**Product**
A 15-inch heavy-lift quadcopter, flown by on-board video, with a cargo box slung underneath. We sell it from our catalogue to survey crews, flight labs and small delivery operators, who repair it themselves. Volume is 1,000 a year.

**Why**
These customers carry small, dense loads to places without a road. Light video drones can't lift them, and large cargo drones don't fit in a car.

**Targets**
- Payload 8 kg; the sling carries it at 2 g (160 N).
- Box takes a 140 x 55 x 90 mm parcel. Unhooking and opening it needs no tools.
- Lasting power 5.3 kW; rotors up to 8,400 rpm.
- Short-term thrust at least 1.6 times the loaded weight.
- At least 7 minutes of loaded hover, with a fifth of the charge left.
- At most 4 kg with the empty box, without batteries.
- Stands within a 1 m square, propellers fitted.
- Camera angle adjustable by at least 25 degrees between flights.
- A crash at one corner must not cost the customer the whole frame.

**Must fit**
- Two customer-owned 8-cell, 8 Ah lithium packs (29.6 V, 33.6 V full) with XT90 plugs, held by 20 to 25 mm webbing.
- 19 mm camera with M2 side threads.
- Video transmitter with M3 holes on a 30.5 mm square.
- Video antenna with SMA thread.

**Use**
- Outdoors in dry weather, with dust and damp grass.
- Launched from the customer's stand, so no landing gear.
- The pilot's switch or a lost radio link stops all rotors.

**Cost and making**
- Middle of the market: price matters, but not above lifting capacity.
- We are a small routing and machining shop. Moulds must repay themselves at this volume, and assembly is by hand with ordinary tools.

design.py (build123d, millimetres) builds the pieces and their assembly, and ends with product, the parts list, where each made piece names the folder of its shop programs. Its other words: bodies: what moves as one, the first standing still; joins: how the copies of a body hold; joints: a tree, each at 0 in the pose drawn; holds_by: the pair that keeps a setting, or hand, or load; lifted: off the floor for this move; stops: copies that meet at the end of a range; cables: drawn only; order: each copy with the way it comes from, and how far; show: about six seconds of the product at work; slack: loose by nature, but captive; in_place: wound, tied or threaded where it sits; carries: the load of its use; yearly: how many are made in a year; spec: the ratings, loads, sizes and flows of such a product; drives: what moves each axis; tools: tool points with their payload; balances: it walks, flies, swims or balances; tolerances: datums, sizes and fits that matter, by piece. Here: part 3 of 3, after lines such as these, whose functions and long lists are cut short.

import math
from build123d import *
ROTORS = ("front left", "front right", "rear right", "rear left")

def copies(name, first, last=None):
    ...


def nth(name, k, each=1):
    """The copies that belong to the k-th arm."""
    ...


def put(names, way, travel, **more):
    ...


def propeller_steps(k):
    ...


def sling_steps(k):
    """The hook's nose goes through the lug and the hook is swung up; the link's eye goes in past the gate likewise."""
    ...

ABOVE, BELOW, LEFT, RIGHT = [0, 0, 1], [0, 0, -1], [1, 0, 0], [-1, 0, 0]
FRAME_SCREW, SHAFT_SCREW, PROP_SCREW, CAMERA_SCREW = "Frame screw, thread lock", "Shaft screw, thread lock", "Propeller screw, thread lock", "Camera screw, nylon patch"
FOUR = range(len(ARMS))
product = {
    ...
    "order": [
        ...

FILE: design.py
        put(copies("Thermal pad", 1, 4), ABOVE, 20), put(copies("ESC heat sink", 1, 4), ABOVE, 20),
        put(copies("Arm plug", 1, 4) + copies("Lead sleeve", 1, 4), ABOVE, 20), {"put": copies("Cable tie", 1, 8) + copies("Plug tie", 1, 4) + copies("Lead tie", 1, 4), "in_place": "tied"},
        put(copies("Stack spacer", 1, 4), ABOVE, 35), {"group": "power board", "steps": [{"put": ["Power board-1"]}, put(copies("Battery shunt", 1, 2), ABOVE, 5)]},
        put(["@power board"], ABOVE, 30), put(copies("Stack spacer", 5, 8), ABOVE, 25),
        {"group": "flight controller", "steps": [{"put": ["Flight controller-1"]}, put(copies("Grommet", 1, 4), ABOVE, 8)]},
        put(["@flight controller"], ABOVE, 20), put(copies("Lock nut", 1, 4), ABOVE, 12),
        put(["Receiver-1"], ABOVE, 35),
        {"group": "tail", "steps": [
            {"put": ["Tail mount-1"]}, put(copies("Battery socket", 1, 2), ABOVE, 30),
            put(["SMA jack-1"], BELOW, 15), put(["SMA nut-1"], ABOVE, 12), put(["Control antenna-1"], [0, 1, 0], 20)]},
        put(["@tail"], ABOVE, 35),
        {"group": "camera", "steps": [
            {"put": ["Camera-1"]}, put(["Camera cheek-1"], LEFT, 10), put(copies("Camera washer", 1, 2), LEFT, 5), put(copies(CAMERA_SCREW, 1, 2), LEFT, 10),
            put(["Camera cheek-2"], RIGHT, 10), put(copies("Camera washer", 3, 4), RIGHT, 5), put(copies(CAMERA_SCREW, 3, 4), RIGHT, 10)]},
        put(["@camera"], ABOVE, 40),
        put(["Deck-1"], ABOVE, 15), put(copies(FRAME_SCREW, 9, 16), ABOVE, 15),
        put(copies("End pad", 1, 2) + copies("Side pad", 1, 8), ABOVE, 10),
        put(["Antenna plug-1", "Video antenna-1"], ABOVE, 10),
        {"group": "hanger", "steps": [{"put": ["Hanger plate-1"]}, put(["Hanger press nut-1"], ABOVE, 5), put(["Hanger bolt, thread lock-1"], ABOVE, 85)]},
        put(["@hanger"], BELOW, 15), put(copies(FRAME_SCREW, 21, 24), BELOW, 15),
        {"group": "cargo", "steps": [
            {"put": ["Cargo box-1"]}, put(copies("Corner guard", 1, 4), BELOW, 15),
            *[step for k, (out, inward) in enumerate(((LEFT, RIGHT), (RIGHT, LEFT))) for step in [
                put(nth("Sling lug", k), inward, 10), put(nth("Lug washer", k, 2), out, 10), put(nth("Lug screw", k, 2), out, 15), put(copies("Lock nut", 11 + 2 * k, 12 + 2 * k), inward, 10)]],
            {"group": "lid", "steps": [{"put": ["Box lid-1"]}, put(["Lid handle-1"], ABOVE, 15), put(copies("Handle screw", 1, 2), ABOVE, 15),
                                       put(copies("Handle washer", 1, 2), BELOW, 10), put(copies("Lock nut", 9, 10), BELOW, 10)]},
            put(["@lid"], ABOVE, 45), *sling_steps(0), *sling_steps(1),  # in use the hooks are unclipped by hand, and the lid lifts off over the lugs
            {"group": "yoke", "steps": [{"put": ["Sling yoke-1"]}, put(copies("Yoke dowel", 1, 2), ABOVE, 10)]}, put(["@yoke"], ABOVE, 45),
            *[step for k, way in enumerate((LEFT, RIGHT)) for step in [put(nth("Sling pin", k), way, 15), put(nth("Pin screw, thread lock", k), way, 25)]]]},
        put(["@cargo"], BELOW, 75), put(["Knob friction ring-1"], BELOW, 33), {"put": ["Yoke knob-1"], "path": [[0, 0, -33], [0, -60, 0]]}, put(["Safety clip-1"], [0, 1, 0], 15),
        *[step for k in FOUR for step in propeller_steps(k)],
    ],
    "show": [
        {"move": {"camera tilt": 25}, "seconds": 1},
        {"move": {ROTORS[k]: (-1) ** k * 720 for k in FOUR}, "seconds": 1.5},
        {"move": {**{ROTORS[k]: (-1) ** k * 2160 for k in FOUR}, "cargo swing": 12}, "seconds": 1.5, "steady": True},
        {"move": {**{ROTORS[k]: (-1) ** k * 3600 for k in FOUR}, "cargo swing": -8}, "seconds": 1.5, "steady": True},
        {"move": {**{ROTORS[k]: (-1) ** k * 4320 for k in FOUR}, "cargo swing": 0, "camera tilt": 0}, "seconds": 1},
    ],
    # grams: an estimate without battery: frame 850, motors 1320, propellers 240, electrics 350, hanger and empty box 450
    # watts: the lasting limit of 180 A (loaded hover takes 2800, a 10 s burst 7100); rpm: flat out
    "spec": {"grams": 3210, "volts": 29.6, "watts": 5300, "use": "outdoor", "rpm": 8400,
             "loads": [{"on": "Cargo box-1", "newtons": 160, "way": BELOW}, {"on": "Motor base-1", "newtons": 74, "way": ABOVE}]},  # the cargo at 2 g; full thrust, which the other rotors balance
}
